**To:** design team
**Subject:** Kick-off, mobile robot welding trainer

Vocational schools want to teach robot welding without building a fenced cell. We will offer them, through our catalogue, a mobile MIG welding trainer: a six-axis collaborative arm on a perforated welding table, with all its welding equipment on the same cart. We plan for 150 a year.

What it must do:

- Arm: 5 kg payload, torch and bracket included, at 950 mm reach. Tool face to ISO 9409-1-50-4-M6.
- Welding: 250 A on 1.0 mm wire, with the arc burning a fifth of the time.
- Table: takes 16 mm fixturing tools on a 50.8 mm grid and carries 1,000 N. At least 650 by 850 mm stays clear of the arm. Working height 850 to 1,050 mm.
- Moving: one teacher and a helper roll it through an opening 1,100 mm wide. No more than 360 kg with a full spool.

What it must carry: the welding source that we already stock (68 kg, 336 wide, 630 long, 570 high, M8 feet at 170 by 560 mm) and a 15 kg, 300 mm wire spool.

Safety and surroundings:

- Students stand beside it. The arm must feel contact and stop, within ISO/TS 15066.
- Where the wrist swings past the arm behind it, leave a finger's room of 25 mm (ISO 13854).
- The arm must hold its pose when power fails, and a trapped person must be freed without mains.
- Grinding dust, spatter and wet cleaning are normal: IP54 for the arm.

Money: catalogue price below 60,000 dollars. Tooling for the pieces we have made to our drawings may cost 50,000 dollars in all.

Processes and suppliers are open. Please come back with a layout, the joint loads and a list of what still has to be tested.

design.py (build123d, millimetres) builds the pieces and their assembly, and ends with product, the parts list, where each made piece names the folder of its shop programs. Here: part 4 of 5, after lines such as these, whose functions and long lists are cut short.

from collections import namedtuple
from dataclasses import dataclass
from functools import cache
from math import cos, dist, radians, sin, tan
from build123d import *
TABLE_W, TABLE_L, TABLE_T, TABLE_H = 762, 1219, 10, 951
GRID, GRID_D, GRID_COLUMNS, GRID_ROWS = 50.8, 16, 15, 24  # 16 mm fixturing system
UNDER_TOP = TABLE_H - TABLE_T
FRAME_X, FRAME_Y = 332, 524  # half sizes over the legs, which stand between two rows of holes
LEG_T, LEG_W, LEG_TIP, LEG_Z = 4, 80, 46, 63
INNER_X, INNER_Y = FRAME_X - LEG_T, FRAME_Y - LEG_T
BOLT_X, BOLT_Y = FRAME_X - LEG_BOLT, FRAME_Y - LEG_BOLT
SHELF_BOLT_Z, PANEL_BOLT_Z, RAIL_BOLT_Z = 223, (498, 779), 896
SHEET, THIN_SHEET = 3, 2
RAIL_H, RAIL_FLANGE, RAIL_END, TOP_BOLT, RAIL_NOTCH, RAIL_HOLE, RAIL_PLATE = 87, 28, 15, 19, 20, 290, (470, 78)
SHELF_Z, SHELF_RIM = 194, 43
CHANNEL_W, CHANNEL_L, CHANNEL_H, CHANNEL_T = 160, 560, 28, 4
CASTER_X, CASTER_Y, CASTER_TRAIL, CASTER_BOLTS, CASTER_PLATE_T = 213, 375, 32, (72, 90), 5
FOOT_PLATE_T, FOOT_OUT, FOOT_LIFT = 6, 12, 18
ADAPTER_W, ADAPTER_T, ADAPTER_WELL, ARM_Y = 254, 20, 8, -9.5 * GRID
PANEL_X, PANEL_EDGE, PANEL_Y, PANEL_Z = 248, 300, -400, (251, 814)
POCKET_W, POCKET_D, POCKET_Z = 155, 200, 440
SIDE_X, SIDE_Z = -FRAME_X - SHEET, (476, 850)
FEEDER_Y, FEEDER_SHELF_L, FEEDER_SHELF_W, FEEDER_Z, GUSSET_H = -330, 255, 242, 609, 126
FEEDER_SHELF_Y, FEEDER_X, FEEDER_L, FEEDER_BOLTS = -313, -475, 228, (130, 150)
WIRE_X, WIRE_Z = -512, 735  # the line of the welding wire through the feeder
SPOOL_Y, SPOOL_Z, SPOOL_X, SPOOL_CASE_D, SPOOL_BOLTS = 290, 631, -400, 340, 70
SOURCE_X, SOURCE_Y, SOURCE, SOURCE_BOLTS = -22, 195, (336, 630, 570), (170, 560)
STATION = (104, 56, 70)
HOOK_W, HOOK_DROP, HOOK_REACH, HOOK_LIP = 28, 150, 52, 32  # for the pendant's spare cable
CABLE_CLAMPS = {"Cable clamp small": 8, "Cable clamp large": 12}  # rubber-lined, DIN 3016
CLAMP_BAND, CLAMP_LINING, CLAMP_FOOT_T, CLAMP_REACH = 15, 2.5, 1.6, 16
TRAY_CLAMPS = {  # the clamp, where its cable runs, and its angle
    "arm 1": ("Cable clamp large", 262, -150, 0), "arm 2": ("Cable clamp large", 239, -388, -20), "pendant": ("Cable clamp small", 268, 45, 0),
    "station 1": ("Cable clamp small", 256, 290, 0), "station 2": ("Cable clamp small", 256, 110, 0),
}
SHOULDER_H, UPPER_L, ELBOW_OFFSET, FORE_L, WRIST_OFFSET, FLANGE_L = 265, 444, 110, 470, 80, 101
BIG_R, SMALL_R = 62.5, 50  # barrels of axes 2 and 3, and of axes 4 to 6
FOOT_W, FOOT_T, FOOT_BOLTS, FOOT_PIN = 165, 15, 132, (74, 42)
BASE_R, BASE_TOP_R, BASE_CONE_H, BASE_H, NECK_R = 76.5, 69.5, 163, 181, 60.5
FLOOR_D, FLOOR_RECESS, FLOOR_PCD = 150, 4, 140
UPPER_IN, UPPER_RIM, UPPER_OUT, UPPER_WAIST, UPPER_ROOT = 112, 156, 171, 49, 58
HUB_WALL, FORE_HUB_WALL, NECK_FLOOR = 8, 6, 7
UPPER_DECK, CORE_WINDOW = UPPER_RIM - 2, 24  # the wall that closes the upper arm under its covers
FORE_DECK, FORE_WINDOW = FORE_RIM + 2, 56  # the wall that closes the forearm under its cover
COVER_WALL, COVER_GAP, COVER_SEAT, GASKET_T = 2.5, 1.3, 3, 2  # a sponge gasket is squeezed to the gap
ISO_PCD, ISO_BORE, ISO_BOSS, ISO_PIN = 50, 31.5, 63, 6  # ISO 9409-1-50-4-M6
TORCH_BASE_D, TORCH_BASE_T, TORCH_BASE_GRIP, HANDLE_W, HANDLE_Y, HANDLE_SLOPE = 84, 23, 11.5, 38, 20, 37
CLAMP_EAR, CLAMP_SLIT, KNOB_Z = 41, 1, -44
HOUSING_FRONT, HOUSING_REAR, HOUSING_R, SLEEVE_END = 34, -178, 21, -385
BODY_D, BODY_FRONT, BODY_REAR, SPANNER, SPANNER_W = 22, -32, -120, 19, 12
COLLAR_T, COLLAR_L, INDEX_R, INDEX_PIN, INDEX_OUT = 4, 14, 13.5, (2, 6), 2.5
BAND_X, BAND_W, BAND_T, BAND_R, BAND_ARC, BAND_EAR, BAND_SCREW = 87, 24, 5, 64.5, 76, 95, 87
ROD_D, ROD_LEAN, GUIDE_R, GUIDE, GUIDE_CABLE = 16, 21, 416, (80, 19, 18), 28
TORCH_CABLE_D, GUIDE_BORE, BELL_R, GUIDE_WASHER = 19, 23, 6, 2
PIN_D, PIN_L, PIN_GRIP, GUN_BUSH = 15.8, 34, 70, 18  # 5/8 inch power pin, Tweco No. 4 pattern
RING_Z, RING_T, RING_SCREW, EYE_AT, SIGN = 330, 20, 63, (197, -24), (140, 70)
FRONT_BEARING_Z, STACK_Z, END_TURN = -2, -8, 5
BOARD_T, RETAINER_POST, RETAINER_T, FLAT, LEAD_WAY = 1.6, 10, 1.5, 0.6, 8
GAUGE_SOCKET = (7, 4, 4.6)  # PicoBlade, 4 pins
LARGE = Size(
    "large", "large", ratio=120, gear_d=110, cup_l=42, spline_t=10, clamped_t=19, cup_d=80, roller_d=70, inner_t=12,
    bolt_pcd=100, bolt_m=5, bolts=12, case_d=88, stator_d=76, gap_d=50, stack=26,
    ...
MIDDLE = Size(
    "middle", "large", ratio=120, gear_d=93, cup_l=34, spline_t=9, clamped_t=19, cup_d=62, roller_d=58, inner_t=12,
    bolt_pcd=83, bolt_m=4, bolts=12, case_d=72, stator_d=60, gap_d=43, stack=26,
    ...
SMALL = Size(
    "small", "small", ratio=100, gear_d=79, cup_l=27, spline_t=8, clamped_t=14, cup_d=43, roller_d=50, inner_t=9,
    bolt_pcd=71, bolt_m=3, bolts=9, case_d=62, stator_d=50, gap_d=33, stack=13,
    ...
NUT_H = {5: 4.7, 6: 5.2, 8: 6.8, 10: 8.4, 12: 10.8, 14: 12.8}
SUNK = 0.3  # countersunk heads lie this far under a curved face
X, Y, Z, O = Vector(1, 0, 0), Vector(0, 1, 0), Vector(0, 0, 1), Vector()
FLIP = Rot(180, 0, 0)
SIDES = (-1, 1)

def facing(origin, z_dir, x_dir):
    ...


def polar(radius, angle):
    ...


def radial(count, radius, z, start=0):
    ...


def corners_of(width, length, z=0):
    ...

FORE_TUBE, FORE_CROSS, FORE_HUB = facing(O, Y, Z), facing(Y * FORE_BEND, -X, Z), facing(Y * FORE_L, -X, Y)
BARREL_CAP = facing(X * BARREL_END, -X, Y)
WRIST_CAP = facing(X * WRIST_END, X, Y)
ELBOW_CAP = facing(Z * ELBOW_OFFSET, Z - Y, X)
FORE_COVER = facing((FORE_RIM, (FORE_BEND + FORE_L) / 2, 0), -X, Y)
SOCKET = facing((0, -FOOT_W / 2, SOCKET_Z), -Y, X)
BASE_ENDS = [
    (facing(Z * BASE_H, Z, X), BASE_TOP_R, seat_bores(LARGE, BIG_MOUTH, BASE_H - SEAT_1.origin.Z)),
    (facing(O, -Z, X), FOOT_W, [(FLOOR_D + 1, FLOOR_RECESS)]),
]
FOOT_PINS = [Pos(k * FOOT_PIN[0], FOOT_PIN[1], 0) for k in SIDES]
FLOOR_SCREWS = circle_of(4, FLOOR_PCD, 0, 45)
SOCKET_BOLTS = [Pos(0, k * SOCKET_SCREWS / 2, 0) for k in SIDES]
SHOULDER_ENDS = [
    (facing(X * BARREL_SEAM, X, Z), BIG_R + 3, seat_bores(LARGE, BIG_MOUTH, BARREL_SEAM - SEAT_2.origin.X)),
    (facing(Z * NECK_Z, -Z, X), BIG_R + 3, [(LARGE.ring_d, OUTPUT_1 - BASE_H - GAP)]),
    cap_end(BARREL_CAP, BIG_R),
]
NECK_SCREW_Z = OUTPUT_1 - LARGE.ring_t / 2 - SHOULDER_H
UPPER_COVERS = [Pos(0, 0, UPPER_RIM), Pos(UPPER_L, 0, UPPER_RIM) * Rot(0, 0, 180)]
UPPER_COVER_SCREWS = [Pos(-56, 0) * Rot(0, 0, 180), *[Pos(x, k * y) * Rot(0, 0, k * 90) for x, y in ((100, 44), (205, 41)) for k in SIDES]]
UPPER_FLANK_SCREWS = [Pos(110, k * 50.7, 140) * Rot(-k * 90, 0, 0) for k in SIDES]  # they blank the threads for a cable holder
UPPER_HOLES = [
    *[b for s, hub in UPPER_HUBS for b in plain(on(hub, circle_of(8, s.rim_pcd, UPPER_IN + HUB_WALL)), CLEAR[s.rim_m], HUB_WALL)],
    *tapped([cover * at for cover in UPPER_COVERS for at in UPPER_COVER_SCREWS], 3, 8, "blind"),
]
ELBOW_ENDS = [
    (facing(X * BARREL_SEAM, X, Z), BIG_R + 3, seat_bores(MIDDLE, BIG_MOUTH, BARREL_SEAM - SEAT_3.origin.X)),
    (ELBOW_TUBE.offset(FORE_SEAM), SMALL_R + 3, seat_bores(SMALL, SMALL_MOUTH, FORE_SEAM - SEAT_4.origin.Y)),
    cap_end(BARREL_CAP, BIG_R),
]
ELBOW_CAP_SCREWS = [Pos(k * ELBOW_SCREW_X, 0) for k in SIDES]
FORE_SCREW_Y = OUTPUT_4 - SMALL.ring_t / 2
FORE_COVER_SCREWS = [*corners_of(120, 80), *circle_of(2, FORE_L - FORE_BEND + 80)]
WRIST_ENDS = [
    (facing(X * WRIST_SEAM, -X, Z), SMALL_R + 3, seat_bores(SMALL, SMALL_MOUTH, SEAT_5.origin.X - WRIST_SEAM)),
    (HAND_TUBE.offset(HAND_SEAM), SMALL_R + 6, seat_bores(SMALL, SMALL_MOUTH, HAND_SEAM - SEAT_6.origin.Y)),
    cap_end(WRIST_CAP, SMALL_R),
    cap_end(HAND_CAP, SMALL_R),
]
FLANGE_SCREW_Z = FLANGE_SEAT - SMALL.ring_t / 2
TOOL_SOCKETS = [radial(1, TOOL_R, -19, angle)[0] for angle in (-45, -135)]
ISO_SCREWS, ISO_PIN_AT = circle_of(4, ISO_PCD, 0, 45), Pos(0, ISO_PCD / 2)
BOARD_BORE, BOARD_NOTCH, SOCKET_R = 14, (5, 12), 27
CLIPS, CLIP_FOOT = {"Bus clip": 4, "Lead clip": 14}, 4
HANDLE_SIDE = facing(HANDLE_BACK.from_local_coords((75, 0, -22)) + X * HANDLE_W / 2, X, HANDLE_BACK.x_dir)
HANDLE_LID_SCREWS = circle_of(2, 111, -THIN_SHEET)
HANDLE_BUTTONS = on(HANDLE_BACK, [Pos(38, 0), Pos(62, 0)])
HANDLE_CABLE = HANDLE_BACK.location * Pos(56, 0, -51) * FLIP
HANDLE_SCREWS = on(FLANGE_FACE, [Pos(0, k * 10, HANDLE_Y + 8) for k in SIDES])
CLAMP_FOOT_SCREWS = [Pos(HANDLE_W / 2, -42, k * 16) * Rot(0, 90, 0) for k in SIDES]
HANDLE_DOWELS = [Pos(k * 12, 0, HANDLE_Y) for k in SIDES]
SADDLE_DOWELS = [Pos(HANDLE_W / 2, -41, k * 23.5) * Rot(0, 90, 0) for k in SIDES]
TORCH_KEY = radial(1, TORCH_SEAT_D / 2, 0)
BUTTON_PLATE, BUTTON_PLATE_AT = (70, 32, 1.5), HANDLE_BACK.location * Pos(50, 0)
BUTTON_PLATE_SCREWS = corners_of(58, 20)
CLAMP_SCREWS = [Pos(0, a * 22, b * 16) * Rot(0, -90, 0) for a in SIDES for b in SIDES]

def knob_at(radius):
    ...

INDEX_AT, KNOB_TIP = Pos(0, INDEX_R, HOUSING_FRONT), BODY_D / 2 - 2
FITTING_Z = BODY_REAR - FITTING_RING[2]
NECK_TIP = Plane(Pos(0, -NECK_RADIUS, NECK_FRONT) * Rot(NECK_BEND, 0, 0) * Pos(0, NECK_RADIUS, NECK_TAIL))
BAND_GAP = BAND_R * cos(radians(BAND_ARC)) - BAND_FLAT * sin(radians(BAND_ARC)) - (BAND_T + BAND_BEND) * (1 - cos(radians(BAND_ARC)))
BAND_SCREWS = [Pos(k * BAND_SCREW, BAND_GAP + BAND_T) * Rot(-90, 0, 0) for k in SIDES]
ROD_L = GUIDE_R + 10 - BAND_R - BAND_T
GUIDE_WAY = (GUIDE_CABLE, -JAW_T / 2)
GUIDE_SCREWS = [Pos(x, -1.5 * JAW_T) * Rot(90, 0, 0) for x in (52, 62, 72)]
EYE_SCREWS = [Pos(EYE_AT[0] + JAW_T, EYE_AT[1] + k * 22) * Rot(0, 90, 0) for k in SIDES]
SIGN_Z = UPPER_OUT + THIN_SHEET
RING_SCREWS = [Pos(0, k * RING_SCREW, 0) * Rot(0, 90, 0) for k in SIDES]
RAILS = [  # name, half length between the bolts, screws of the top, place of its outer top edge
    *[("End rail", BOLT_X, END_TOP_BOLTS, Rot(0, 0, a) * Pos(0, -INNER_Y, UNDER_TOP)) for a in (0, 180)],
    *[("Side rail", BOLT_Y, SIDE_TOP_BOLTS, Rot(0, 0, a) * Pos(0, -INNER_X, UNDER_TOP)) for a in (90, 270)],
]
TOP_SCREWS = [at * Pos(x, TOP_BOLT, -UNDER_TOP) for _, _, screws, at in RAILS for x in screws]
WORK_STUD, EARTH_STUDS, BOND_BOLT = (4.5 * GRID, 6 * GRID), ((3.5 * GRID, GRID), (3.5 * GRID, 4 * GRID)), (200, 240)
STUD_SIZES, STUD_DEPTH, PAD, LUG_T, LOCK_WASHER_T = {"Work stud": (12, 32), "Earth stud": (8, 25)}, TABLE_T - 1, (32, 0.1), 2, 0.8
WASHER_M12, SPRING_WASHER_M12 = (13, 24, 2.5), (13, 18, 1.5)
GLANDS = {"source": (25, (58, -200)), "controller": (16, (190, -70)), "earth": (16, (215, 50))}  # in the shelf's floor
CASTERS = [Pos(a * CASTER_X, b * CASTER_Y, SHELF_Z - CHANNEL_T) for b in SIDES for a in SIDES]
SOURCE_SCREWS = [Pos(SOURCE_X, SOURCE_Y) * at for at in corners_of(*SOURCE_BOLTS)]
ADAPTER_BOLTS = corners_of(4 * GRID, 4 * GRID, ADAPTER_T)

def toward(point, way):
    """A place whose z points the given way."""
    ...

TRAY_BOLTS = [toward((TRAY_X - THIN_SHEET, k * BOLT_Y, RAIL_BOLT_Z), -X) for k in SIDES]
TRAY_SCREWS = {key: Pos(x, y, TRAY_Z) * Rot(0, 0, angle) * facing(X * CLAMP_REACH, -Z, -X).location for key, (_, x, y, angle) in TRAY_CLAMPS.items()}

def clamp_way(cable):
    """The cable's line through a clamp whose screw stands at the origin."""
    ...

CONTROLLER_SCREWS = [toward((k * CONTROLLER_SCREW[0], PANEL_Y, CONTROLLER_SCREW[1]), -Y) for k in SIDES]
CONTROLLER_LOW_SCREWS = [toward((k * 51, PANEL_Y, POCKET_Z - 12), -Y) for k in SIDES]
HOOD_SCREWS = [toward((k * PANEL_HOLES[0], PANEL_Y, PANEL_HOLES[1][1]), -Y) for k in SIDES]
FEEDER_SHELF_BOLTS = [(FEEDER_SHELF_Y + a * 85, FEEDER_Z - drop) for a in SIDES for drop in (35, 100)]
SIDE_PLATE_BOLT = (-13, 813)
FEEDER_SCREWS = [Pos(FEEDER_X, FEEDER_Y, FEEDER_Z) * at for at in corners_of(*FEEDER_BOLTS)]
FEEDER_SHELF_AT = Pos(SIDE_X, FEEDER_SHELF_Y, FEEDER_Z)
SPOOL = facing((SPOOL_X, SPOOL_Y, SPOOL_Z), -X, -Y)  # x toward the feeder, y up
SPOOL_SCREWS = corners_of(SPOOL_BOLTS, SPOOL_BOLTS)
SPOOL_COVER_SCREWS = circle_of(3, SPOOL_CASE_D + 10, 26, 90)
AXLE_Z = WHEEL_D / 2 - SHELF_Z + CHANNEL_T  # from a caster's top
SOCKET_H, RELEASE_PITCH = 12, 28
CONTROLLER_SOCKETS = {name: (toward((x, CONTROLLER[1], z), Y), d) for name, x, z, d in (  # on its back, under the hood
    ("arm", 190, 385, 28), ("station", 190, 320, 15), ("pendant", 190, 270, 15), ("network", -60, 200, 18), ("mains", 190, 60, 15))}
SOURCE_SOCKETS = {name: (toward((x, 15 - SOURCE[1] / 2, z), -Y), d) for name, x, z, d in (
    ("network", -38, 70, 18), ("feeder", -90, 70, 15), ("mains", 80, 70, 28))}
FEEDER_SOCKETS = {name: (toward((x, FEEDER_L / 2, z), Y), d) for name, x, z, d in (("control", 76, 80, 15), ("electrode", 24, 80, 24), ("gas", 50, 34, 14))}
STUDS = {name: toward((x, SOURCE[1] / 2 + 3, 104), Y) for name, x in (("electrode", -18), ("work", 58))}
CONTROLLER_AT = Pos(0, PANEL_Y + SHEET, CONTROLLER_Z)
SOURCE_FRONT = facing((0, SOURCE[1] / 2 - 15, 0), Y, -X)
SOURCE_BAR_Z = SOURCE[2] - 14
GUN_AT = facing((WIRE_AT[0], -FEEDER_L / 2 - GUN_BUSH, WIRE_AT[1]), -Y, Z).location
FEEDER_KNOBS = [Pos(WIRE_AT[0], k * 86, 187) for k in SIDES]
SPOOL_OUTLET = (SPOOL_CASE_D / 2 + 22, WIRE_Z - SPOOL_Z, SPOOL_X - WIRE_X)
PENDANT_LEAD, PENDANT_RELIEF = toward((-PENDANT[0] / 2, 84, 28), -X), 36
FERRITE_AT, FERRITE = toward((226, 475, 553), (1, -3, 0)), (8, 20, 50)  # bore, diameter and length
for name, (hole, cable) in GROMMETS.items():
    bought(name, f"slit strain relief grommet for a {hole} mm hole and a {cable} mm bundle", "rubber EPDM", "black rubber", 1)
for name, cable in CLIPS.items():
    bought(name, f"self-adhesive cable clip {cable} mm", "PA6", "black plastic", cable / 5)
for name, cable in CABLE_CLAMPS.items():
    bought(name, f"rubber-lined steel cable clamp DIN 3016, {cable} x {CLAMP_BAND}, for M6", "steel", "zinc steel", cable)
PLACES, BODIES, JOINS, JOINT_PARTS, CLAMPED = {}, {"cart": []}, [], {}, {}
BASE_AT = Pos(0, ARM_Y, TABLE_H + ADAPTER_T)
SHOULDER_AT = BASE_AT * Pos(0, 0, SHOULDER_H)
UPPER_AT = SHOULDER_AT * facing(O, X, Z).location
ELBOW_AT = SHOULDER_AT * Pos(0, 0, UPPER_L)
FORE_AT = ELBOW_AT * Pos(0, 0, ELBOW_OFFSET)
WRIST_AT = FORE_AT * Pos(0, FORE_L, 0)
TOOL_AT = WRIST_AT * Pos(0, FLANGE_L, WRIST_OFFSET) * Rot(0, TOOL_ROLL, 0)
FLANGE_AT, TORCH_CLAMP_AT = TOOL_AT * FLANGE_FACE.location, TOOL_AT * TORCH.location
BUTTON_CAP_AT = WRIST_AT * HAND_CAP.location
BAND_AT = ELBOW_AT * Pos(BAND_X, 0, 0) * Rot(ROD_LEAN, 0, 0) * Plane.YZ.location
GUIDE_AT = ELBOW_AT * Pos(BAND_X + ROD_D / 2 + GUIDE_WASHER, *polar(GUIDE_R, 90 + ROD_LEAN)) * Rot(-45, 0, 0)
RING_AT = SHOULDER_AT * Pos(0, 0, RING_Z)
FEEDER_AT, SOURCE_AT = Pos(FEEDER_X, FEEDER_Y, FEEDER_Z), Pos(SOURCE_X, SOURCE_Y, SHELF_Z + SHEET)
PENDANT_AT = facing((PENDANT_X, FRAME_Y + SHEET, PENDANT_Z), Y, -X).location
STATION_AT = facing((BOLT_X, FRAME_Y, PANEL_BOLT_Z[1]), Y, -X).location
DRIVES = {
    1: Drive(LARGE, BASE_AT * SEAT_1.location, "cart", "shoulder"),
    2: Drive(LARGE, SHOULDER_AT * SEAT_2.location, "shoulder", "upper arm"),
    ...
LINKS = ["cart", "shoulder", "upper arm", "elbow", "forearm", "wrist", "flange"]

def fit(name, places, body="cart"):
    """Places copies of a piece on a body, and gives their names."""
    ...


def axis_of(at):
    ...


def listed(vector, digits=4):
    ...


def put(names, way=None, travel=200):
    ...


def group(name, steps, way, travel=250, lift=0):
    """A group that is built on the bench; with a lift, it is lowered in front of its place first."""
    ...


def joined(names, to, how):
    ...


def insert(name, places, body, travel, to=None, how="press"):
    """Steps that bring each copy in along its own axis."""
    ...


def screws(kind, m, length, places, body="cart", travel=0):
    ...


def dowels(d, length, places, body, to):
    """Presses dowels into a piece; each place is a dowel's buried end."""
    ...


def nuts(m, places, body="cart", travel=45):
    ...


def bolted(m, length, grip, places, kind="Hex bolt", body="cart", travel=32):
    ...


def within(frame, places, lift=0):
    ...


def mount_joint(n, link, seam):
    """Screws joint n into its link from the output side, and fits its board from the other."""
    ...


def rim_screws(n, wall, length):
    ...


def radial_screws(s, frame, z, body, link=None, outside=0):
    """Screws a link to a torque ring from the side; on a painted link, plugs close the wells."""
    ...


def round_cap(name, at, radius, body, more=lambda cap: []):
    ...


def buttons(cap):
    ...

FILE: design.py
def cover(name, gasket, at, holes, body, turns=(0,)):
    shell, way = fit(name, at, body), axis_of(at)
    gaskets = joined(fit(gasket, [at * Rot(0, 0, turn) for turn in turns], body), shell, "glue")
    return group(shell[0].lower(), put(shell) + put(gaskets, -way, 20), way, 80) + screws("Cap screw", 3, 10, within(at, holes, COVER_SEAT), body, 50)


UPPER_CLIPS = [UPPER_AT * Pos(x, 0, UPPER_DECK) for x in (100, UPPER_L / 2, UPPER_L - 100)]
FORE_CLIPS = [FORE_AT * facing((FORE_DECK, y, 0), -X, Y).location for y in (330, 390)]


def assemble_arm():
    def seam(at, ends, k=0):
        return at * ends[k][0].location

    base = fit("Base", BASE_AT)
    socket = BASE_AT * SOCKET.location
    steps = put(base) + mount_joint(1, base, seam(BASE_AT, BASE_ENDS))
    steps += put(fit("Supply socket", socket), -Y) + screws("Cap screw", 3, 8, within(socket, SOCKET_BOLTS, 3), travel=50)

    shoulder = fit("Shoulder", SHOULDER_AT, "shoulder")
    steps += put(shoulder, Z) + radial_screws(LARGE, SHOULDER_AT, NECK_SCREW_Z, "shoulder", shoulder, NECK_R - 0.7)
    steps += mount_joint(2, shoulder, seam(SHOULDER_AT, SHOULDER_ENDS))

    upper = fit("Upper arm", UPPER_AT, "upper arm")
    steps += put(upper, X) + rim_screws(2, HUB_WALL, 16) + insert("Bus clip", UPPER_CLIPS, "upper arm", 60, upper, "glue")
    steps += screws("Set screw", 4, 5, within(UPPER_AT, UPPER_FLANK_SCREWS, -SUNK), "upper arm")

    elbow = fit("Elbow", ELBOW_AT, "elbow")
    steps += group("elbow", put(elbow) + mount_joint(3, elbow, seam(ELBOW_AT, ELBOW_ENDS)) + mount_joint(4, elbow, seam(ELBOW_AT, ELBOW_ENDS, 1)), -X)
    steps += rim_screws(3, HUB_WALL, 16)

    fore = fit("Forearm", FORE_AT, "forearm")
    steps += put(fore, Y) + radial_screws(SMALL, FORE_AT * FORE_TUBE.location, FORE_SCREW_Y, "forearm", fore, SMALL_R)
    steps += insert("Bus clip", FORE_CLIPS, "forearm", 60, fore, "glue")

    wrist = fit("Wrist", WRIST_AT, "wrist")
    steps += group("wrist", put(wrist) + mount_joint(5, wrist, seam(WRIST_AT, WRIST_ENDS)) + mount_joint(6, wrist, seam(WRIST_AT, WRIST_ENDS, 1)), X)
    steps += rim_screws(5, FORE_HUB_WALL, 12)

    flange = put(fit("Tool flange", FLANGE_AT, "flange")) + insert("Tool socket", within(FLANGE_AT, TOOL_SOCKETS), "flange", 20)
    steps += group("tool flange", flange, Y, 60) + radial_screws(SMALL, FLANGE_AT, FLANGE_SCREW_Z, "flange")

    steps += round_cap("Button cap", BUTTON_CAP_AT, SMALL_R, "wrist", buttons)
    steps += round_cap("Wrist cap", WRIST_AT * WRIST_CAP.location, SMALL_R, "wrist")
    steps += round_cap("Barrel cap", SHOULDER_AT * BARREL_CAP.location, BIG_R, "shoulder")
    steps += round_cap("Barrel cap", ELBOW_AT * BARREL_CAP.location, BIG_R, "elbow")
    steps += cover("Elbow cap", "Elbow gasket", ELBOW_AT * ELBOW_CAP.location, ELBOW_CAP_SCREWS, "elbow", (0, 180))
    steps += cover("Forearm cover", "Forearm gasket", FORE_AT * FORE_COVER.location, FORE_COVER_SCREWS, "forearm")
    for at in UPPER_COVERS:
        steps += cover("Upper arm cover", "Upper arm gasket", UPPER_AT * at, UPPER_COVER_SCREWS, "upper arm")
        if at is UPPER_COVERS[0]:
            butt = UPPER_AT * at * Plane.YZ.offset((UPPER_L - COVER_GAP) / 2).location
            steps += put(joined(fit("Seam gasket", butt, "upper arm"), ["Upper arm cover-1"], "glue"), X, 40)
    floor = BASE_AT * Pos(0, 0, FLOOR_RECESS - THIN_SHEET) * FLIP
    return steps + put(fit("Base floor", floor), -Z) + screws("Button screw", 3, 8, within(floor, FLOOR_SCREWS))


def assemble_torch():
    def part(name, at):
        return fit(name, at, "flange")

    clamp, tip = TORCH_CLAMP_AT, TORCH_CLAMP_AT * NECK_TIP.location
    ahead, left, down, side = axis_of(clamp), Plane(clamp).x_dir, axis_of(tip), TOOL_AT * HANDLE_SIDE.location
    base = part("Torch base", FLANGE_AT)
    bench = put(base) + dowels(ISO_PIN, 16, [FLANGE_AT * ISO_PIN_AT * Pos(0, 0, 10) * FLIP], "flange", base)
    steps = group("torch base", bench + dowels(4, 10, within(FLANGE_AT, HANDLE_DOWELS, -6), "flange", base), Y, 40)
    steps += screws("Cap screw", 6, 20, within(FLANGE_AT, ISO_SCREWS, TORCH_BASE_GRIP), "flange")

    handle = part("Handle", TOOL_AT)
    bench = put(handle) + insert("Teach button", within(TOOL_AT, HANDLE_BUTTONS), "flange", 20)
    plate = TOOL_AT * BUTTON_PLATE_AT
    bench += put(part("Button plate", plate), axis_of(plate), 20) + screws("Button screw", 3, 6, within(plate, BUTTON_PLATE_SCREWS, BUTTON_PLATE[2]), "flange")
    bench += dowels(4, 10, within(clamp, SADDLE_DOWELS, -6), "flange", handle)
    bench += insert("Handle grommet", [TOOL_AT * HANDLE_CABLE], "flange", 20, handle)
    steps += group("handle", bench, Y, 40) + screws("Cap screw", 6, 20, within(TOOL_AT, HANDLE_SCREWS), "flange", 90)
    steps += put(part("Handle lid", side), -left) + screws("Button screw", 3, 8, within(side, HANDLE_LID_SCREWS, THIN_SHEET), "flange")
    saddle = part("Torch saddle", clamp)
    steps += group("torch saddle", put(saddle) + dowels(4, 10, [at * FLIP for at in within(clamp, TORCH_KEY, 7.8)], "flange", saddle), left)
    steps += screws("Cap screw", 6, 35, within(clamp, CLAMP_FOOT_SCREWS, CLAMP_EAR - HANDLE_W / 2), "flange")

    neck, jacket, collar = part("Torch neck", clamp), part("Neck jacket", clamp), part("Neck collar", clamp)
    bench = put(jacket + neck) + [{"put": part("Neck sleeve", clamp), "in_place": "threaded"}]
    pin = dowels(*INDEX_PIN, [clamp * INDEX_AT * Pos(0, 0, -INDEX_OUT)], "flange", collar)
    bench += group("collar", put(joined(collar, jacket, "glue")) + pin, -ahead)
    bench += put(part("Neck nut", clamp * Pos(0, 0, BODY_FRONT)), -ahead) + put(part("Torch body", clamp), -ahead)
    bench += put(part("Fitting ring", clamp * Pos(0, 0, FITTING_Z)), -ahead) + put(part("Cable sleeve", clamp), -ahead)
    housing = joined(part("Torch housing", clamp), collar, "clamp")
    bench += group("torch housing", put(housing) + insert("Knob bush", within(clamp, knob_at(HOUSING_R - 1)), "flange", 30), -ahead, 450)
    bench += insert("Neck knob", within(clamp, knob_at(KNOB_TIP)), "flange", 40) + [{"put": part("Wire liner", clamp), "in_place": "threaded"}]
    bench += put(part("Gas diffuser", tip), down, 120) + put(part("Contact tip", tip), down)
    insulator = part("Nozzle insulator", tip)
    bench += put(insulator + joined(part("Gas nozzle", tip), insulator, "crimp"), down, 120)  # they come crimped together
    steps += group("torch", bench, -left, 80) + put(part("Torch clamp", clamp), -left)
    joined(["Torch clamp-1", "Torch saddle-1"], ["Torch housing-1"], "clamp")
    return steps + screws("Cap screw", 4, 20, within(clamp, CLAMP_SCREWS, 10), "flange", 50)


def assemble_cable_guides():
    def part(name, at):
        return fit(name, at, "upper arm")

    steps, up = [], Plane(BAND_AT).y_dir
    for k, at in ((1, BAND_AT), (-1, BAND_AT * Rot(0, 0, 180))):
        half = part("Band half", at)
        bench = put(half)
        if k > 0:
            foot = at * facing(Y * (BAND_R + BAND_T), Y, Z).location
            rod = joined(part("Guide rod", foot), half, "weld")  # MIG fillet
            bench += put(rod, up, 40) + insert("Rod plug", [foot * Pos(0, 0, ROD_L)], "upper arm", 20, rod)
        bench += put(joined(part("Band liner", at), half, "glue"), up * -k, 80)
        steps += group(half[0].lower(), bench, up * k, 80)
    joined(["Band liner-1", "Band liner-2"], ["Upper arm-1"], "clamp")
    steps += bolted(5, 25, 2 * (BAND_GAP + BAND_T), within(BAND_AT, BAND_SCREWS), "Cap screw", "upper arm")
    steps += put(part("Saddle washer", BAND_AT * Pos(0, GUIDE_R) * Rot(0, 0, 90)), X, 40) + put(part("Cable guide", GUIDE_AT), X)
    steps += screws("Cap screw", 6, 30, [GUIDE_AT * Pos(-ROD_D - GUIDE_WASHER, 0) * Rot(0, -90, 0)], "upper arm")
    steps += put(joined(part("Sign plate", UPPER_AT * Pos(RING_Z - 36, 0, UPPER_OUT)), ["Upper arm cover-2"], "glue"), X)
    steps += put(part("Arm ring", RING_AT), -X) + put(part("Cable eye", RING_AT), X)
    steps += screws("Cap screw", 5, 25, within(RING_AT * Pos(SIGN_Z + 12, 0), RING_SCREWS), "upper arm")
    gun = FEEDER_AT * GUN_AT
    steps += insert("Power pin", [gun], "cart", 60) + screws("Cap screw", 6, 12, within(gun, radial(1, PIN_D / 2 - 1, -GUN_BUSH / 2), 12))
    steps += put(part("Guide cap", GUIDE_AT), -Plane(GUIDE_AT).y_dir, 40) + screws("Cap screw", 4, 30, within(GUIDE_AT, GUIDE_SCREWS), "upper arm")
    return steps + put(part("Eye cap", RING_AT), X, 40) + screws("Cap screw", 4, 30, within(RING_AT, EYE_SCREWS), "upper arm")


def leg_bolts(heights, faces, lift=0):
    """The bolts' places on the frame's faces, each face given by its normal."""
    return [toward(face * (lift + (FRAME_X if face.X else FRAME_Y)) + (Y * BOLT_Y if face.X else X * BOLT_X) * k + Z * z, face)
            for face in faces for z in heights for k in SIDES]


def stud_foot(place):
    return Pos(*place, UNDER_TOP + PAD[1]) * FLIP


BOND_LUG = Pos(*BOND_BOLT, SHELF_Z + SHEET + LOCK_WASHER_T + NUT_H[8])


def earth_nut(foot, lug):
    return insert("Lock washer", [foot * Pos(0, 0, lug)], "cart", 110) + nuts(8, [foot * Pos(0, 0, lug + LOCK_WASHER_T)], travel=110)

def assemble_cart():
    around, grip = (X, -X, Y, -Y), LEG_T + SHEET
    steps = put(fit("Shelf", Pos(0, 0, SHELF_Z))) + put(fit("Caster channel", [Pos(0, k * CASTER_Y, SHELF_Z) for k in SIDES]), -Z, 40)
    for k, at in enumerate(CASTERS, 1):
        if at.position.Y < 0:
            caster = fit("Swivel plate", at) + fit("Swivel fork", at, f"fork {k}")
            caster += fit("Swivel caster wheel", at * Pos(0, -CASTER_TRAIL, AXLE_Z) * Rot(0, 90, 0), f"wheel {k}")
        else:
            caster = fit("Rigid caster", at) + fit("Rigid caster wheel", at * Pos(0, 0, AXLE_Z) * Rot(0, 90, 0), f"wheel {k}")
        steps += put(caster, -Z, 40)
        holes = within(at, corners_of(*CASTER_BOLTS, SHEET + CHANNEL_T))
        for row in (holes[:2], holes[2:]):
            steps += bolted(8, 20, SHEET + CHANNEL_T + CASTER_PLATE_T, row, travel=11)
    for k, (a, b) in enumerate(((-1, -1), (1, -1), (1, 1), (-1, 1))):
        at = Pos(a * FRAME_X, b * FRAME_Y) * Rot(0, 0, 90 * k)
        leg, stem = fit("Leg", at), at * Pos(-FOOT_OUT, -FOOT_OUT)
        bench = put(leg) + put(joined(fit("Foot plate", at * Pos(0, 0, LEG_Z)), leg, "weld"), -Z, 30)  # MIG fillet
        foot = put(fit("Levelling foot", stem * Pos(0, 0, FOOT_LIFT))) + nuts(12, [stem * Pos(0, 0, LEG_Z - FOOT_PLATE_T - NUT_H[12])], travel=60)
        bench += group(f"foot {k + 1}", foot, -Z, 60) + nuts(12, [stem * Pos(0, 0, LEG_Z) * Rot(0, 0, 15)], travel=50)
        steps += group(leg[0].lower(), bench, Vector(a, b, 0), 150)
    steps += bolted(10, 20, grip, leg_bolts([SHELF_BOLT_Z], around))
    for m, place in GLANDS.values():
        steps += insert(f"Gland M{m}", [Pos(*place, SHELF_Z) * FLIP], "cart", 30) + insert(f"Gland nut M{m}", [Pos(*place, SHELF_Z + SHEET)], "cart", 30)
    steps += screws("Hex bolt", 8, 30, [Pos(*BOND_BOLT, SHELF_Z) * FLIP]) + earth_nut(Pos(*BOND_BOLT, SHELF_Z + SHEET), 0)
    steps += earth_nut(BOND_LUG, LUG_T) + assemble_equipment()

    handles = [SOURCE_AT * Pos(0, k * (SOURCE[1] / 2 - 5.5), SOURCE_BAR_Z) * Rot(0, 90, 0) for k in SIDES]
    steps += put(fit("Source case", SOURCE_AT) + fit("Source front", SOURCE_AT * SOURCE_FRONT.location) + fit("Source handle", handles), Z, 800)
    steps += screws("Hex bolt", 8, 16, [at * Pos(0, 0, SHELF_Z) * FLIP for at in SOURCE_SCREWS])
    panel = fit("End panel", Pos())
    front, floor = joined(fit("Pocket half", within(Pos(0, PANEL_Y, POCKET_Z), [Pos(), facing((0, -POCKET_D, POCKET_D), Y, -X).location])), panel, "weld")
    bench = put(panel) + put([floor], -Y, 150) + put(joined([front], [floor], "weld"), -Y, 250)  # MIG stitches
    bench += put(fit("Controller", CONTROLLER_AT), Y, 50) + screws("Button screw", 8, 16, CONTROLLER_SCREWS, travel=160)
    bench += screws("Button screw", 6, 12, CONTROLLER_LOW_SCREWS, travel=230)
    steps += group("end panel", bench, Z, 750) + bolted(10, 20, grip, leg_bolts(PANEL_BOLT_Z, [-Y]))
    steps += put(fit("Spatter hood", Pos()), Z) + bolted(6, 12, SHEET + THIN_SHEET, HOOD_SCREWS, "Button screw")

    steps += put([copy for name, _, _, at in RAILS for copy in fit(name, at)], Z, 120) + bolted(10, 20, grip, leg_bolts([RAIL_BOLT_Z], around[1:]))
    steps += bolted(10, 30, grip, leg_bolts([RAIL_BOLT_Z], [X]))
    steps += put(fit("Table top", Pos(0, 0, UNDER_TOP)), Z, 50)
    hook = RAILS[2][3]
    for _, _, row, at in RAILS:
        steps += screws("Cap screw", 8, 12, [at * Pos(x, TOP_BOLT, -SHEET) * FLIP for x in row if x or at is not hook], travel=110)
    screw = screws("Button screw", 8, 16, [hook * Pos(0, TOP_BOLT, -2 * SHEET) * FLIP])[0]["put"]
    steps += put(fit("Cable hook", hook), -Z, 100) + [{"put": screw, "path": [[0, 0, -100], [0, 60, 0]]}]
    steps += insert("Rail plate", [facing((0, INNER_Y, UNDER_TOP - RAIL_H / 2 - 3), Y, X).location], "cart", 110, ["End rail-2"], "glue")
    for name, place in (("Work stud", WORK_STUD), *[("Earth stud", place) for place in EARTH_STUDS]):
        steps += insert(name, [stud_foot(place) * Pos(0, 0, STUD_SIZES[name][1] - STUD_DEPTH)], "cart", 110)
    lug = stud_foot(WORK_STUD) * Pos(0, 0, LUG_T)
    steps += insert("Washer M12", [lug], "cart", 110) + insert("Spring washer M12", [lug * Pos(0, 0, WASHER_M12[2])], "cart", 110)
    steps += nuts(12, [lug * Pos(0, 0, WASHER_M12[2] + SPRING_WASHER_M12[2])], travel=110)
    for place in EARTH_STUDS:
        steps += earth_nut(stud_foot(place), LUG_T)
    bench = put(fit("Spatter tray", Pos()))
    for key, at in TRAY_SCREWS.items():
        name = TRAY_CLAMPS[key][0]
        clamp = fit(name, at)
        CLAMPED[key] = clamp[0], at * clamp_way(CABLE_CLAMPS[name]).location
        bench += put(clamp, -Z, 30) + bolted(6, 12, THIN_SHEET + CLAMP_FOOT_T, [at * Pos(0, 0, CLAMP_FOOT_T)], "Button screw")
    # The tray slides in under the far rail, and is lifted on to its bolts.
    steps += [{"group": "spatter tray", "steps": bench},
              {"put": ["@spatter tray"], "path": [[-16, 0, 0], [0, 15, 0], [0, 0, -35], [-180, 0, 0], [0, 0, -19.5], [0, 1100, 0]]},
              {"put": fit("Nut M10", TRAY_BOLTS), "path": [[-32, 0, 0], [0, 0, 10], [-150, 0, 0], [0, 0, -70]]}]
    adapter_at = Pos(0, ARM_Y, TABLE_H)
    adapter = fit("Adapter plate", adapter_at)
    steps += put(adapter, Z, 50) + bolted(14, 40, ADAPTER_T - ADAPTER_WELL + TABLE_T, within(adapter_at, ADAPTER_BOLTS, -ADAPTER_WELL), "Cap screw", travel=110)
    return steps + dowels(6, 16, within(BASE_AT, FOOT_PINS, -9), "cart", adapter)


def assemble_equipment():
    plate = fit("Side plate", Plane.YZ.offset(SIDE_X).location)
    spool = SPOOL.location
    bracket = joined(fit("Spool bracket", spool), plate, "weld")  # MIG stitches
    bench = put(bracket) + insert("Clinch nut", [at * FLIP for at in within(spool, SPOOL_SCREWS, -SHEET)], "cart", 80, bracket) + put(plate, X, 40)
    bench += put(fit("Feeder shelf", FEEDER_SHELF_AT), -X, 40)
    bench += bolted(8, 16, 2 * SHEET, [toward((SIDE_X - SHEET, y, z), -X) for y, z in FEEDER_SHELF_BOLTS])
    bench += bolted(8, 16, SHEET, [toward((SIDE_X, *SIDE_PLATE_BOLT), -X)], "Button screw")
    steps = group("side plate", bench, -X, 100) + bolted(10, 20, LEG_T + SHEET, leg_bolts(PANEL_BOLT_Z, [-X], SHEET))
    steps += put(fit("Feeder case", FEEDER_AT) + fit("Feeder drive", FEEDER_AT) + fit("Feeder knob", within(FEEDER_AT, FEEDER_KNOBS)), -X, 260)
    steps += screws("Cap screw", 6, 12, [at * FLIP for at in within(Pos(), FEEDER_SCREWS, -SHEET)])
    steps += put(fit("Spool case", spool), -X, 50) + screws("Cap screw", 6, 16, within(spool, SPOOL_SCREWS, 8), travel=180)
    steps += put(fit("Wire spool", spool, "spool"), -X) + put(fit("Spool cover", spool), -X) + screws("Cap screw", 4, 12, within(spool, SPOOL_COVER_SCREWS, 4), travel=180)

    holder = fit("Pendant holder", Pos(-BOLT_X, FRAME_Y))
    steps += put(holder, Y, 60) + bolted(10, 20, LEG_T + SHEET, leg_bolts(PANEL_BOLT_Z, [Y], SHEET)[::2])
    pendant = joined(fit("Pendant", PENDANT_AT), holder, "rests") + fit("Pendant screen", PENDANT_AT)
    steps += [{"put": pendant, "path": [[0, 0, 22], [0, 120, 0]]}]
    steps += put(fit("Cable ferrite", FERRITE_AT), Z, 60)
    keys = [STATION_AT * Pos(k * 17, 40, STATION[1]) for k in SIDES]
    steps += put(fit("Button station", STATION_AT) + fit("Station button", keys), Y, 100)
    return steps + screws("Hex bolt", 10, 20, [STATION_AT * Pos(0, 0, -LEG_T) * FLIP])


ORDER = assemble_cart() + group("arm", assemble_arm(), Z, 60)
for hole in within(BASE_AT, corners_of(FOOT_BOLTS, FOOT_BOLTS, FOOT_T)):
    ORDER += screws("Cap screw", 10, 30, [hole])
ORDER += assemble_torch() + assemble_cable_guides()


# ---------------------------------------------------------------- wiring
# 230 V, 3 A          mains lead, through a gland, to the controller, which has its own switch and fuse
# 400 V, 20 A         mains lead, through a gland, to the welding source, from a wall socket that is fused at 32 A
# 48 V, 6 A (10 peak) controller with its brake chopper, arm cable, supply socket, then straight through the boards on the bus. The controller's
#                     8 A fuse is the only one in the bus, whose wires all bear it (AWG18, and AWG20 beyond the elbow). Each board taps the bus
#                     through a fuse that carries its own drive alone: 7 A on axes 1 to 3, 4 A on axes 4 to 6, 0.5 A on the button board
# 10 V and 3.3 V      stepped down from the bus on each drive board, for its gates, processor, encoders and strain gauges
# 24 V, 0.2 A         stepped down from the bus on the button board, for the two tool sockets
# 24 V, 1 A           controller to pendant and button station
# 40 V, 3 A           welding source to the feeder's motor and gas valve
# welding current     source, electrode lead, feeder, power pin, torch cable, arc, table, work lead; 250 A on 1.0 mm wire
# earth               controller and source through their mains leads; table and arm through the earth lead, the frame through the shelf bond
# CAN                 a screened twisted pair; a solder sleeve ties each length of screen to the GND wire at its end toward the base
# motor 1 to 6        three half bridges on the joint's own drive board, socket J3; 9, 9, 6, 3, 3 and 3 A, and 1.5 times that for a second
# brake 1 to 6        J4 of the same board, behind a 0.5 A fuse; it closes without power
# encoders 1 to 6     motor and output side, SPI on J5; torque sensor 1 to 6 on J6, as a differential signal on a twisted pair
# emergency stop      pendant to controller, which drops STO1 and STO2 of the bus: without any processor, each cuts the gate supply
#                     and the brake's coil of every joint; the controller ends arc, wire and gas over the network cable
# brake release       six buttons on the controller's right side, which work after a stop, and from its battery without mains. While one is held,
#                     the controller feeds the bus and raises FREE, which bridges the stop switches of the coils but not of the gates; that axis
#                     lets its brake go, with its motor dead, and closes it again if it runs faster than 10 degrees a second
# spatter             arm, pendant and station cables wear silicone-coated glass sleeves, and are clamped under the spatter tray
# teach buttons       through a tool socket to inputs 1 and 2 of the button board
HARNESSES = []
BUS_CONTACT = 8.5  # amps of a Micro-Fit 3.0 contact
WELDING_AMPS = 112  # 250 A with the arc burning a fifth of the time, given as the steady current that heats as much
BUS_NETS = (("+48V", "red"), ("GND", "black"), ("CANH", "white"), ("CANL", "blue"), ("STO1", "orange"), ("STO2", "violet"), ("FREE", "yellow"))
TORQUE_NETS = (("+3V3", "red"), ("GND", "black"), ("TQ1", "white"), ("TQ2", "grey"))
ENCODER_NETS = (("+3V3", "red"), ("GND", "black"), ("SCK", "orange"), ("MISO", "violet"), ("CS1", "white"), ("CS2", "grey"))
TOOL_NETS = (("+24V", "brown"), ("IN1", "white"), ("GND", "blue"), ("IN2", "black"), ("+24V", "brown"), ("IN3", "white"), ("GND", "blue"), ("IN4", "black"))
FREE_LENGTHS = {  # between the ends and holds of each harness, in the order of its runs
    "Motor 1": [100], "Brake 1": [85], "Encoders 1": [75], "Motor 2": [100], "Brake 2": [85], "Encoders 2": [75], "Motor 3": [105],
    "Brake 3": [90], "Encoders 3": [75], "Motor 4": [95], "Brake 4": [80], "Encoders 4": [70], "Motor 5": [95], "Brake 5": [80],
    "Encoders 5": [70], "Motor 6": [95], "Brake 6": [80], "Encoders 6": [70], "Supply": [148], "Shoulder": [44, 130, 50, 195, 40],
    "Upper arm": [55, 135, 124, 124, 135, 55, 50, 195, 40, 50, 185, 36], "Elbow": [135],
    "Forearm": [55, 222, 61, 108, 55, 50, 145, 33, 50, 145, 33], "Wrist": [180], "Buttons": [165], "Tool socket 1": [31], "Tool socket 2": [31],
    "Tool": [110, 68, 68, 50, 150, 33], "Arm cable": [320, 243, 565], "Pendant cable": [368, 4550, 430], "Station cable": [355, 182, 415],
    "Network cable": [300], "Feeder cable": [695], "Electrode lead": [520, 200, 680], "Work lead": [920], "Controller mains lead": [230, 45], "Earth lead": [800, 45],
    "Source mains lead": [137, 45], "Shelf bond": [805], "Gas hose": [200], "Teach buttons": [228, 45, 40], "Torch cable": [3100],
}


def harness(name, after, ends, runs, **more):
    lengths = iter(FREE_LENGTHS.get(name, ()))
    for run in runs:
        via = run["via"] if isinstance(run, dict) else run
        via[:-1] = [item for stop in via[:-1] for item in ((stop, next(lengths, 0)) if isinstance(stop, str) else (listed(stop, 1),))]
    HARNESSES.append({"name": name, **({"after": after[0]} if after else {}), "ends": ends, "runs": runs, **more})


def end(copy, by, at, **more):
    return {"on": copy, "by": by, "at": listed(at.position), "out": listed(axis_of(at)), "row": listed(Plane(at).x_dir), **more}


def plug(n, ref, **more):
    return {"board": JOINT_PARTS[n]["Board"][0], "ref": ref, **more}


def hold(copy, at):
    return {"by": copy, "at": listed(at.position), "along": listed(axis_of(at))}


def clip(name, k):
    return hold(f"{name}-{k}", PLACES[name][k - 1] * Pos(0, 0, CLIPS[name] / 2 + CLIP_FOOT) * Rot(0, 90, 0))


def wires(nets, a, b, size, amps, first=1):
    return [[net, f"{a}.{first + k}", f"{b}.{k + 1}", f"{size} PTFE {colour}", amps] for k, (net, colour) in enumerate(nets)]


def paired(leads, kind, d):
    """Takes the third and fourth of a plug's wires as one twisted pair."""
    cores = [[net, a.split(".")[1], b.split(".")[1], size.split()[-1], amps] for net, a, b, size, amps in leads[2:4]]
    start, stop = (pin.split(".")[0] for pin in leads[0][1:3])
    return {"wires": leads[:2] + leads[4:], "cables": [{"kind": kind, "d": d, "from": start, "to": stop, "cores": cores}]}


def bus(size, amps, plus="LINK", nets=BUS_NETS):
    """The bus from end a to end b; on the boards its plus is named LINK."""
    leads = wires([(plus, "red"), nets[1]], "a", "b", size, amps) + wires(nets, "a", "b", "AWG26", 0.1)[2:]
    return paired(leads, "AWG30 PTFE twisted pair, spiral screened torsion cable", 1.5)


def spot(n, radius, angle, z):
    return (DRIVES[n].at * Pos(*polar(radius, angle), z)).position


def round_board(n, angle, height):
    """The way through a notch in the rim of a drive board, and over to the socket beside it."""
    s = DRIVES[n].size
    rim = s.board_d / 2
    return [spot(n, rim - 1, angle, s.board_z + 4), spot(n, rim, angle, s.board_z - height / 2), spot(n, (rim + SOCKET_R) / 2, angle, s.board_z - height)]


def through_joint(n, **later):
    """Ends, holds, runs and leads of a joint's torque sensor, which share the hollow shaft with the bus."""
    s, at, _, _, turned = DRIVES[n]
    parts, socket = JOINT_PARTS[n], at * Rot(0, 0, turned) * Pos(s.gauge_r, 0, s.web_z + GAUGE_SOCKET[2])
    ends = {f"torque {n}": plug(n, "J6", **later), f"gauges {n}": end(parts["Strain gauges"][0], "PicoBlade 4", socket, **later)}
    holds = {f"rear {n}": hold(parts["Rear grommet"][0], at * Pos(0, 0, s.board_z - BOARD_T - RETAINER_POST)) | later,
             f"front {n}": hold(parts["Front grommet"][0], at * Pos(0, 0, s.web_z - 1)) | later}
    runs = [[f"torque {n}", spot(n, 14, 190, s.board_z - 25), f"rear {n}", f"front {n}", spot(n, s.gauge_r / 2, turned, s.web_z + 15), f"gauges {n}"]]
    return ends, holds, runs, paired(wires(TORQUE_NETS, *ends, "AWG28", 0.05), "AWG30 PTFE twisted pair, torsion cable", 1)


def joint_harness(name, after, joints, ends, runs, leads, holds=()):
    holds = dict(holds)
    for more_ends, more_holds, more_runs, more_leads in joints:
        ends, holds, runs = ends | more_ends, holds | more_holds, runs + more_runs
        leads = {kind: leads.get(kind, []) + more for kind, more in more_leads.items()}
    harness(name, after, ends, runs, holds=holds, **leads)


def into_shaft(n, name, height=34):
    return [name, spot(n, SOCKET_R / 2, 270, DRIVES[n].size.board_z - height), f"rear {n}"]


def wire_joint(n):
    s, at = DRIVES[n][:2]
    parts = JOINT_PARTS[n]
    size, amps = {LARGE: ("AWG18", 9), MIDDLE: ("AWG20", 6), SMALL: ("AWG22", 3)}[s]
    stator = end(parts["Stator"][0], "lead", at * Pos(0, s.lead_r, STACK_Z - s.stack - END_TURN) * FLIP, pitch=1.8)
    brake = end(parts["Brake"][0], "lead", at * Pos(0, 4 - s.brake_d / 2, s.brake_z) * FLIP, pitch=1.2)
    head = end(parts["Encoder head"][0], "lead", at * Pos(-s.encoder_r - 6, 0, s.brake_z - 5) * facing(O, -X, Y).location, pitch=0.9)
    harness(f"Motor {n}", parts["Rear grommet"], {"drive": plug(n, "J3", fitted_in_place=True), "motor": stator},
            [["motor", spot(n, s.lead_r + 1, 90, s.rear_z), *round_board(n, 90, 27), "drive"]],
            wires=wires((("U", "brown"), ("V", "black"), ("W", "grey")), "drive", "motor", size, amps))
    harness(f"Brake {n}", parts["Rear grommet"], {"drive": plug(n, "J4"), "brake": brake}, [["brake", *round_board(n, 272, 19), "drive"]],
            wires=wires((("COIL", "red"), ("BRAKE", "blue")), "drive", "brake", "AWG26", 0.13))
    harness(f"Encoders {n}", parts["Rear grommet"], {"drive": plug(n, "J5"), "head": head}, [["head", *round_board(n, 179, 19), "drive"]],
            wires=wires(ENCODER_NETS, "drive", "head", "AWG28", 0.05))


def wire_arm():
    def link(n, **more):
        return plug(n, "J1", keyed="marked; both bus sockets have the same pins", amps=BUS_CONTACT, **more)

    def onward(n, **more):
        return plug(n, "J2", keyed="marked; both bus sockets have the same pins", amps=BUS_CONTACT, **more)

    def shaft(n, **more):
        """The crimped contacts are threaded through the hollow shaft, and then latched into their housing."""
        return onward(n, fitted_in_place=True, **more)

    def place(frame, *points):
        return [(frame * Pos(*p)).position for p in points]

    for n in DRIVES:
        wire_joint(n)
    inlet = end("Supply socket-1", "lead", BASE_AT * SOCKET.offset(-8).location * FLIP, pitch=2)
    harness("Supply", ["Supply socket-1"], {"a": inlet, "b": link(1)},
            [["a", *place(BASE_AT, (20, -48, 14), (40, -8, 10), (22, 24, 8)), "b"]], **bus("AWG18", 6, "+48V>LINK"))
    joint_harness("Shoulder", JOINT_PARTS[1]["Front grommet"], [through_joint(1)], {"a": shaft(1), "b": link(2, after=JOINT_PARTS[2]["Rear grommet"][0])},
                  [into_shaft(1, "a", 27), ["front 1", *place(SHOULDER_AT, (-12, 0, -54)), *round_board(2, 0, 33), "b"]], bus("AWG18", 5))
    rise = [(20, 0, 140), (58, 0, UPPER_DECK + 6)]
    deck = [*place(UPPER_AT, *rise), "clip 1", "clip 2", "clip 3", *place(UPPER_AT, *[(UPPER_L - x, y, z) for x, y, z in rise[::-1]])]
    joint_harness("Upper arm", JOINT_PARTS[3]["Rim screws"], [through_joint(2), through_joint(3)], {"a": shaft(2), "b": shaft(3)},
                  [into_shaft(2, "a"), ["front 2", *deck, "front 3"], into_shaft(3, "b")], bus("AWG18", 4),
                  {f"clip {k}": clip("Bus clip", k) for k in (1, 2, 3)})
    harness("Elbow", JOINT_PARTS[4]["Rear grommet"], {"a": link(3), "b": link(4)},
            [["a", *place(ELBOW_AT, (-76, 2, 40), (-62, 6, 53), (-40, 8, 55), (-20, 10, 66), (-4, 16, 80)), "b"]], **bus("AWG18", 3))
    # The forearm's harness is plugged in at joint 4 before the forearm goes over it.
    later = {"after": JOINT_PARTS[5]["Rim screws"][0]}
    joint_harness("Forearm", JOINT_PARTS[4]["Front grommet"], [through_joint(4), through_joint(5, **later)], {"a": shaft(4), "b": shaft(5, **later)},
                  [into_shaft(4, "a"), {"via": ["front 4", *place(FORE_AT, (-14, 230, 0), (-70, 256, 0), (-106, 290, 0)), "clip 1"], "cover": "braid"},
                   ["clip 1", "clip 2", *place(FORE_AT, (-104, FORE_L - 24, 0)), "front 5"], into_shaft(5, "b")],
                  bus("AWG20", 2), {f"clip {k}": clip("Bus clip", len(UPPER_CLIPS) + k) | later for k in (1, 2)})
    harness("Wrist", JOINT_PARTS[6]["Rear grommet"], {"a": link(5), "b": link(6)},
            [["a", *place(WRIST_AT, (73, -8, 34), (57, -6, 41), (40, -2, 40), (20, -14, 42), (3, -34, 41)), *round_board(6, 0, 30), "b"]], **bus("AWG20", 1))
    harness("Buttons", JOINT_PARTS[6]["Rear grommet"], {"a": onward(6), "b": {"board": "Button board-1", "ref": "J1"}},
            [["a", *place(WRIST_AT, (24, -84, 62), (0, -88, 48), (-26, -86, 60), (-32, -84, 86), (-16, -82, 104)), "b"]], **bus("AWG20", 0.3, nets=BUS_NETS[:-1]))
    # The tool sockets come with their leads, and plug in inside the flange, so that it comes off.
    pairs = {}
    for k, (at, side) in enumerate(zip(TOOL_SOCKETS, (1, -1)), 1):
        pair = FLANGE_AT * facing((13 * side, 4, -17), Y, Z).location
        pairs[f"socket {k}"] = end("Tool flange-1", "PicoBlade 4", pair, mates=f"Tool socket {k}.plug", keyed="marked; a swap only exchanges the sockets' inputs")
        ends = {"socket": end(f"Tool socket-{k}", "lead", FLANGE_AT * at * Pos(0, 0, -8) * FLIP * Rot(0, 0, 90), pitch=0.9),
                "plug": end("Tool flange-1", "PicoBlade 4", pair * FLIP, mates=f"Tool.socket {k}", fitted_in_place=True)}
        harness(f"Tool socket {k}", [f"Tool socket-{k}"], ends, [["socket", "plug"]], wires=wires(TOOL_NETS[4 * k - 4:4 * k], "socket", "plug", "AWG28", 0.2))
    joint_harness("Tool", JOINT_PARTS[6]["Front grommet"], [through_joint(6)], {"io": {"board": "Button board-1", "ref": "J2"}, **pairs},
                  [["io", *place(WRIST_AT, (14, -98, 62), (24, -96, 84), (8, -94, 96)), "rear 6"], *[["front 6", name] for name in pairs]],
                  {"wires": wires(TOOL_NETS[:4], "io", "socket 1", "AWG28", 0.2) + wires(TOOL_NETS[4:], "io", "socket 2", "AWG28", 0.2, first=5)})


def cable(name, kind, d, a, b, way, amps=0.2, cores=(), after=None, sleeved=False, **holds):
    """A cable between two units; its way is points and the names of its holds."""
    load = {"cores": [[net, str(k), str(k), colour, current] for k, (net, colour, current) in enumerate(cores, 1)]} if cores else {"amps": amps}
    run = {"via": ["a", *way, "b"], **({"cover": "sleeve"} if sleeved else {})}
    harness(name, after, {"a": a, "b": b}, [run], holds=holds, cables=[{"kind": kind, "d": d, "from": "a", "to": "b", **load}])


def wire_cart():
    def socket(copy, frame, table, name, by):
        return end(copy, by, frame * table[name][0] * Pos(0, 0, SOCKET_H), keyed="coding of the insert")

    def controller(name, by):
        return socket("Controller-1", CONTROLLER_AT, CONTROLLER_SOCKETS, name, by)

    def source(name, by):
        return socket("Source case-1", SOURCE_AT, SOURCE_SOCKETS, name, by)

    def feeder(name, by):
        return socket("Feeder case-1", FEEDER_AT, FEEDER_SOCKETS, name, by)

    def stuck(name, to, point, normal, along):
        before = next(k for k, step in enumerate(ORDER) if step.get("put") == ["Table top-1"])
        ORDER[before:before] = insert(name, [facing(point, normal, along).location], "cart", 60, [to], "glue")
        return clip(name, len(PLACES[name]))

    def outside(point, way):
        return {"by": "open", "at": point, "out": listed(-way)}

    def mains(name, kind, d, start, way, gland, amps):
        """A lead to the wall, which a gland in the shelf's floor anchors; its inner end is made off after threading."""
        m, place = GLANDS[gland]
        copy = [at for size, at in GLANDS.values() if size == m].index(place) + 1
        cable(name, kind, d, start | {"fitted_in_place": True}, outside([*place, SHELF_Z - 55], -Z), [*way, "gland"], amps=amps,
              gland=hold(f"Gland M{m}-{copy}", Pos(*place, SHELF_Z - 10)))

    def lug(copy, m, foot, way):
        return end(copy, f"ring M{m}", facing(foot.position, way, axis_of(foot)).location)

    floor, lane = SHELF_Z + SHEET, 4.5 * GRID  # the lane lies between two columns of the table's holes
    cable("Arm cable", "2x2.5 + 5x0.25 screened hybrid cable", 10.5, controller("arm", "M23 8"),
          end("Supply socket-1", "M23 8", BASE_AT * SOCKET.location * toward((48, 0, 18), X)),
          [(202, -75, 700), (234, -42, 770), (256, -85, 848), "c1", "c2", (220, -490, 844),
           (lane, -560, 834), (lane, -620, 848), (240, -680, 915), (215, -632, 990)],
          cores=[(net, f"{colour} {2.5 if k < 2 else 0.25} mm2", 6 if k < 2 else 0.1) for k, (net, colour) in enumerate(BUS_NETS)],
          sleeved=True, **{f"c{k}": hold(*CLAMPED[f"arm {k}"]) for k in (1, 2)})
    # The pendant's spare turns hang on an open hook, and are lifted off for teaching; the clamp behind them keeps a pull off the plug.
    hook, top, half, drop = INNER_X - HOOK_REACH + 9, UNDER_TOP - HOOK_DROP + 9, 80, 360
    turns = [(hook + a / 45, -half * sin(radians(a)), top - half * (1 - cos(radians(a))) - drop * (90 < a % 360 < 270)) for a in range(-75, 3 * 360 - 90, 30)]
    cable("Pendant cable", "8x0.25 screened PUR cable", 7, end("Pendant-1", "lead", PENDANT_AT * PENDANT_LEAD * Pos(0, 0, PENDANT_RELIEF)),
          controller("pendant", "M12 8"),
          [(-30, 556, 630), (60, 558, 580), (160, 545, 555), "ferrite", (250, 410, 552), (266, 260, 545), (274, 150, 580), (280, 95, 660), *turns,
           (290, 140, 700), (274, 125, 825), "clamp", (264, -30, 830), (245, -60, 720), (205, -85, 600)],
          sleeved=True, ferrite=hold("Cable ferrite-1", FERRITE_AT), clamp=hold(*CLAMPED["pendant"]))
    cable("Station cable", "5x0.34 cable", 6.8, end("Button station-1", "lead", STATION_AT * toward((40, 10, 28), -Y)), controller("station", "M12 5"),
          [(lane, 523, 740), (246, 450, 780), (254, 370, 850), "c1", "c2", (252, 20, 820), (230, -25, 710), (198, -85, 632)],
          sleeved=True, **{f"c{k}": hold(*CLAMPED[f"station {k}"]) for k in (1, 2)})
    cable("Network cable", "Cat6 cable", 6, controller("network", "RJ45"), source("network", "RJ45"),
          [(-60, -135, 470), (-60, -150, 370), (-60, -180, 300)])
    cable("Feeder cable", "5x0.75 cable", 7, source("feeder", "M12 5"), feeder("control", "M12 5"),
          [(-170, -215, 267), (-270, -170, 330), (-370, -100, 470), (-399, -90, 620)], amps=3)
    cable("Electrode lead", "welding cable 1x50", 14.3, end("Source front-1", "screw", SOURCE_AT * STUDS["electrode"]), feeder("electrode", "screw"),
          [(-100, 580, 300), (-215, 530, 285), (-270, 400, 250), "c1", "c2", (-300, -80, 300), (-420, -90, 460), (-451, -110, 630)], amps=WELDING_AMPS,
          **{f"c{k}": stuck("Lead clip", "Shelf-1", (-280, y, floor), Z, Y) for k, y in ((1, 260), (2, 60))})
    cable("Work lead", "welding cable 1x50", 14.3, end("Source front-1", "screw", SOURCE_AT * STUDS["work"]),
          lug("Work stud-1", 12, stud_foot(WORK_STUD), Y), [(100, 580, 300), (200, 530, 330), (lane, 450, 520), (lane, 420, 800), (lane, 390, 915)], amps=WELDING_AMPS)
    mains("Controller mains lead", "3x1.0 mains cable", 7, controller("mains", "M12 power"), [(190, -90, 335)], "controller", 3)
    mains("Earth lead", "1x16 green-yellow cable", 7.3, lug("Earth stud-1", 8, stud_foot(EARTH_STUDS[0]), X), [(228, 50, 900), (222, 50, 600)], "earth", 0)
    mains("Source mains lead", "4x6 mains cable", 16, source("mains", "screw"), [(58, -180, 248)], "source", 20)
    cable("Shelf bond", "1x16 green-yellow cable", 7.3, lug("Earth stud-2", 8, stud_foot(EARTH_STUDS[1]), X), lug("Hex bolt M8x30-1", 8, BOND_LUG, -Y),
          [(228, 203, 900), (222, 190, 600), (205, 180, 260)], amps=0)
    cable("Gas hose", "PU hose 6x4", 6, feeder("gas", "fitting"), outside([-425, -130, 480], -Z), [(-425, -140, 610)], amps=0)

    buttons = {f"button {k}": end(f"Teach button-{k}", "solder", TOOL_AT * at * Pos(0, 0, -12) * FLIP, pitch=3) for k, at in enumerate(HANDLE_BUTTONS, 1)}
    grommet = TOOL_AT * HANDLE_CABLE * Pos(0, 0, -1)
    loop = [(TOOL_AT * Pos(*p)).position for p in ((58, 10, -74), (28, 70, -58), (4, 108, -6))]
    harness("Teach buttons", ["Cap screw M6x20-6"], {"plug": end("Tool socket-2", "M8 4", FLANGE_AT * TOOL_SOCKETS[1] * Pos(0, 0, 3), fitted_in_place=True), **buttons},
            [{"via": ["plug", *loop, "grommet"], "cover": "sleeve"}, *[["grommet", name] for name in buttons]], holds={"grommet": hold("Handle grommet-1", grommet)},
            wires=[[net, f"plug.{pin}", f"button {k}.{lead}", f"AWG26 {colour}", 0.01] for k in (1, 2)
                   for net, pin, lead, colour in (("+24V", 1, 1, "brown"), (f"IN{k}", 2 * k, 2, TOOL_NETS[2 * k - 1][1]))])

    # It slides in its guide and eye, and draws on the loop at the cart's near end. It is cut for work over the table, not for all axes at their ends.
    guides = [(at * Pos(0, 0, z)).position for at in (GUIDE_AT * Pos(*GUIDE_WAY), RING_AT * Pos(*EYE_AT)) for z in (30, 0, -30)]
    cable("Torch cable", "welding cable 1x50, robot flex, with gas way and liner", TORCH_CABLE_D,
          end("Cable sleeve-1", "mould", TORCH_CLAMP_AT * Pos(0, 0, SLEEVE_END) * FLIP),
          end("Power pin-1", "mould", FEEDER_AT * GUN_AT * Pos(0, 0, PIN_GRIP)),
          [(-30, -235, 2250), (-9, -390, 2220), (35, -515, 2175), (85, -585, 2122), *guides[:3], (150, -720, 1940), (177, -652, 1790), *guides[3:], (207, -787, 1194), (120, -830, 750),
           (-200, -830, 560), (-480, -720, 700)], amps=WELDING_AMPS, after=["Power pin-1"])


wire_arm()
wire_cart()
# the conduit from the spool to the feeder; the welding wire in it isn't drawn
CABLES = [{"d": 12, "finish": "black plastic", "through": [
    ["cart", [WIRE_X, y, WIRE_Z], [0, -1, 0]] for y in (SPOOL_Y - SPOOL_OUTLET[0], FEEDER_Y + FEEDER_L / 2 + 14)]}]

# ---------------------------------------------------------------- motion
# Motor x ratio x 0.8 gives 178, 92 and 30 N m, and half as much again at the drives' peak current.
# The torch and its bracket are 3 kg of the 5 kg payload. The ranges are the arm's own; the controller keeps it off the table.
# axis: direction, range from the zero pose, degrees a second, working and peak N m
AXES = {
    1: (Z, (-180, 180), 125, 175, 265),
    2: (-X, (-180, 180), 125, 175, 265),
    3: (-X, (-225, 85), 140, 90, 135),
    4: (Y, (-180, 180), 200, 20, 45),
    5: (-X, (-180, 180), 200, 20, 45),
    6: (Y, (-270, 270), 200, 20, 45),
}
JOINTS, COUPLES, MOTORS = [], [], []
for n, (way, limits, speed, rated, peak) in AXES.items():
    drive, parts = DRIVES[n], JOINT_PARTS[n]
    hinge = {"type": "hinge", "axis": listed(way)}
    JOINTS += [
        {"name": f"axis {n}", "on": LINKS[n - 1], "moves": LINKS[n], "at": listed((drive.at * Pos(0, 0, drive.size.ring_z - 6)).position),
         "range": [limit - drive.turned for limit in limits], **hinge},
        {"name": f"motor {n}", "on": drive.case, "moves": f"rotor {n}", "at": listed(drive.at.position), **hinge},
    ]
    ratio = drive.size.ratio * (1 if drive.case == LINKS[n] else -1)
    COUPLES.append({"follows": f"motor {n}", "drive": f"axis {n}", "ratio": ratio, "between": parts["Wave generator"] + parts["Flexspline"], "unit": True})
    MOTORS.append({"joint": f"axis {n}", "by": parts["Stator"] + parts["Rotor"], "rated": rated, "peak": peak, "speed": speed, "brake": True})
JOINTS.append({"name": "spool", "type": "hinge", "on": "cart", "moves": "spool", "at": listed(SPOOL.offset(88).origin), "axis": [1, 0, 0]})
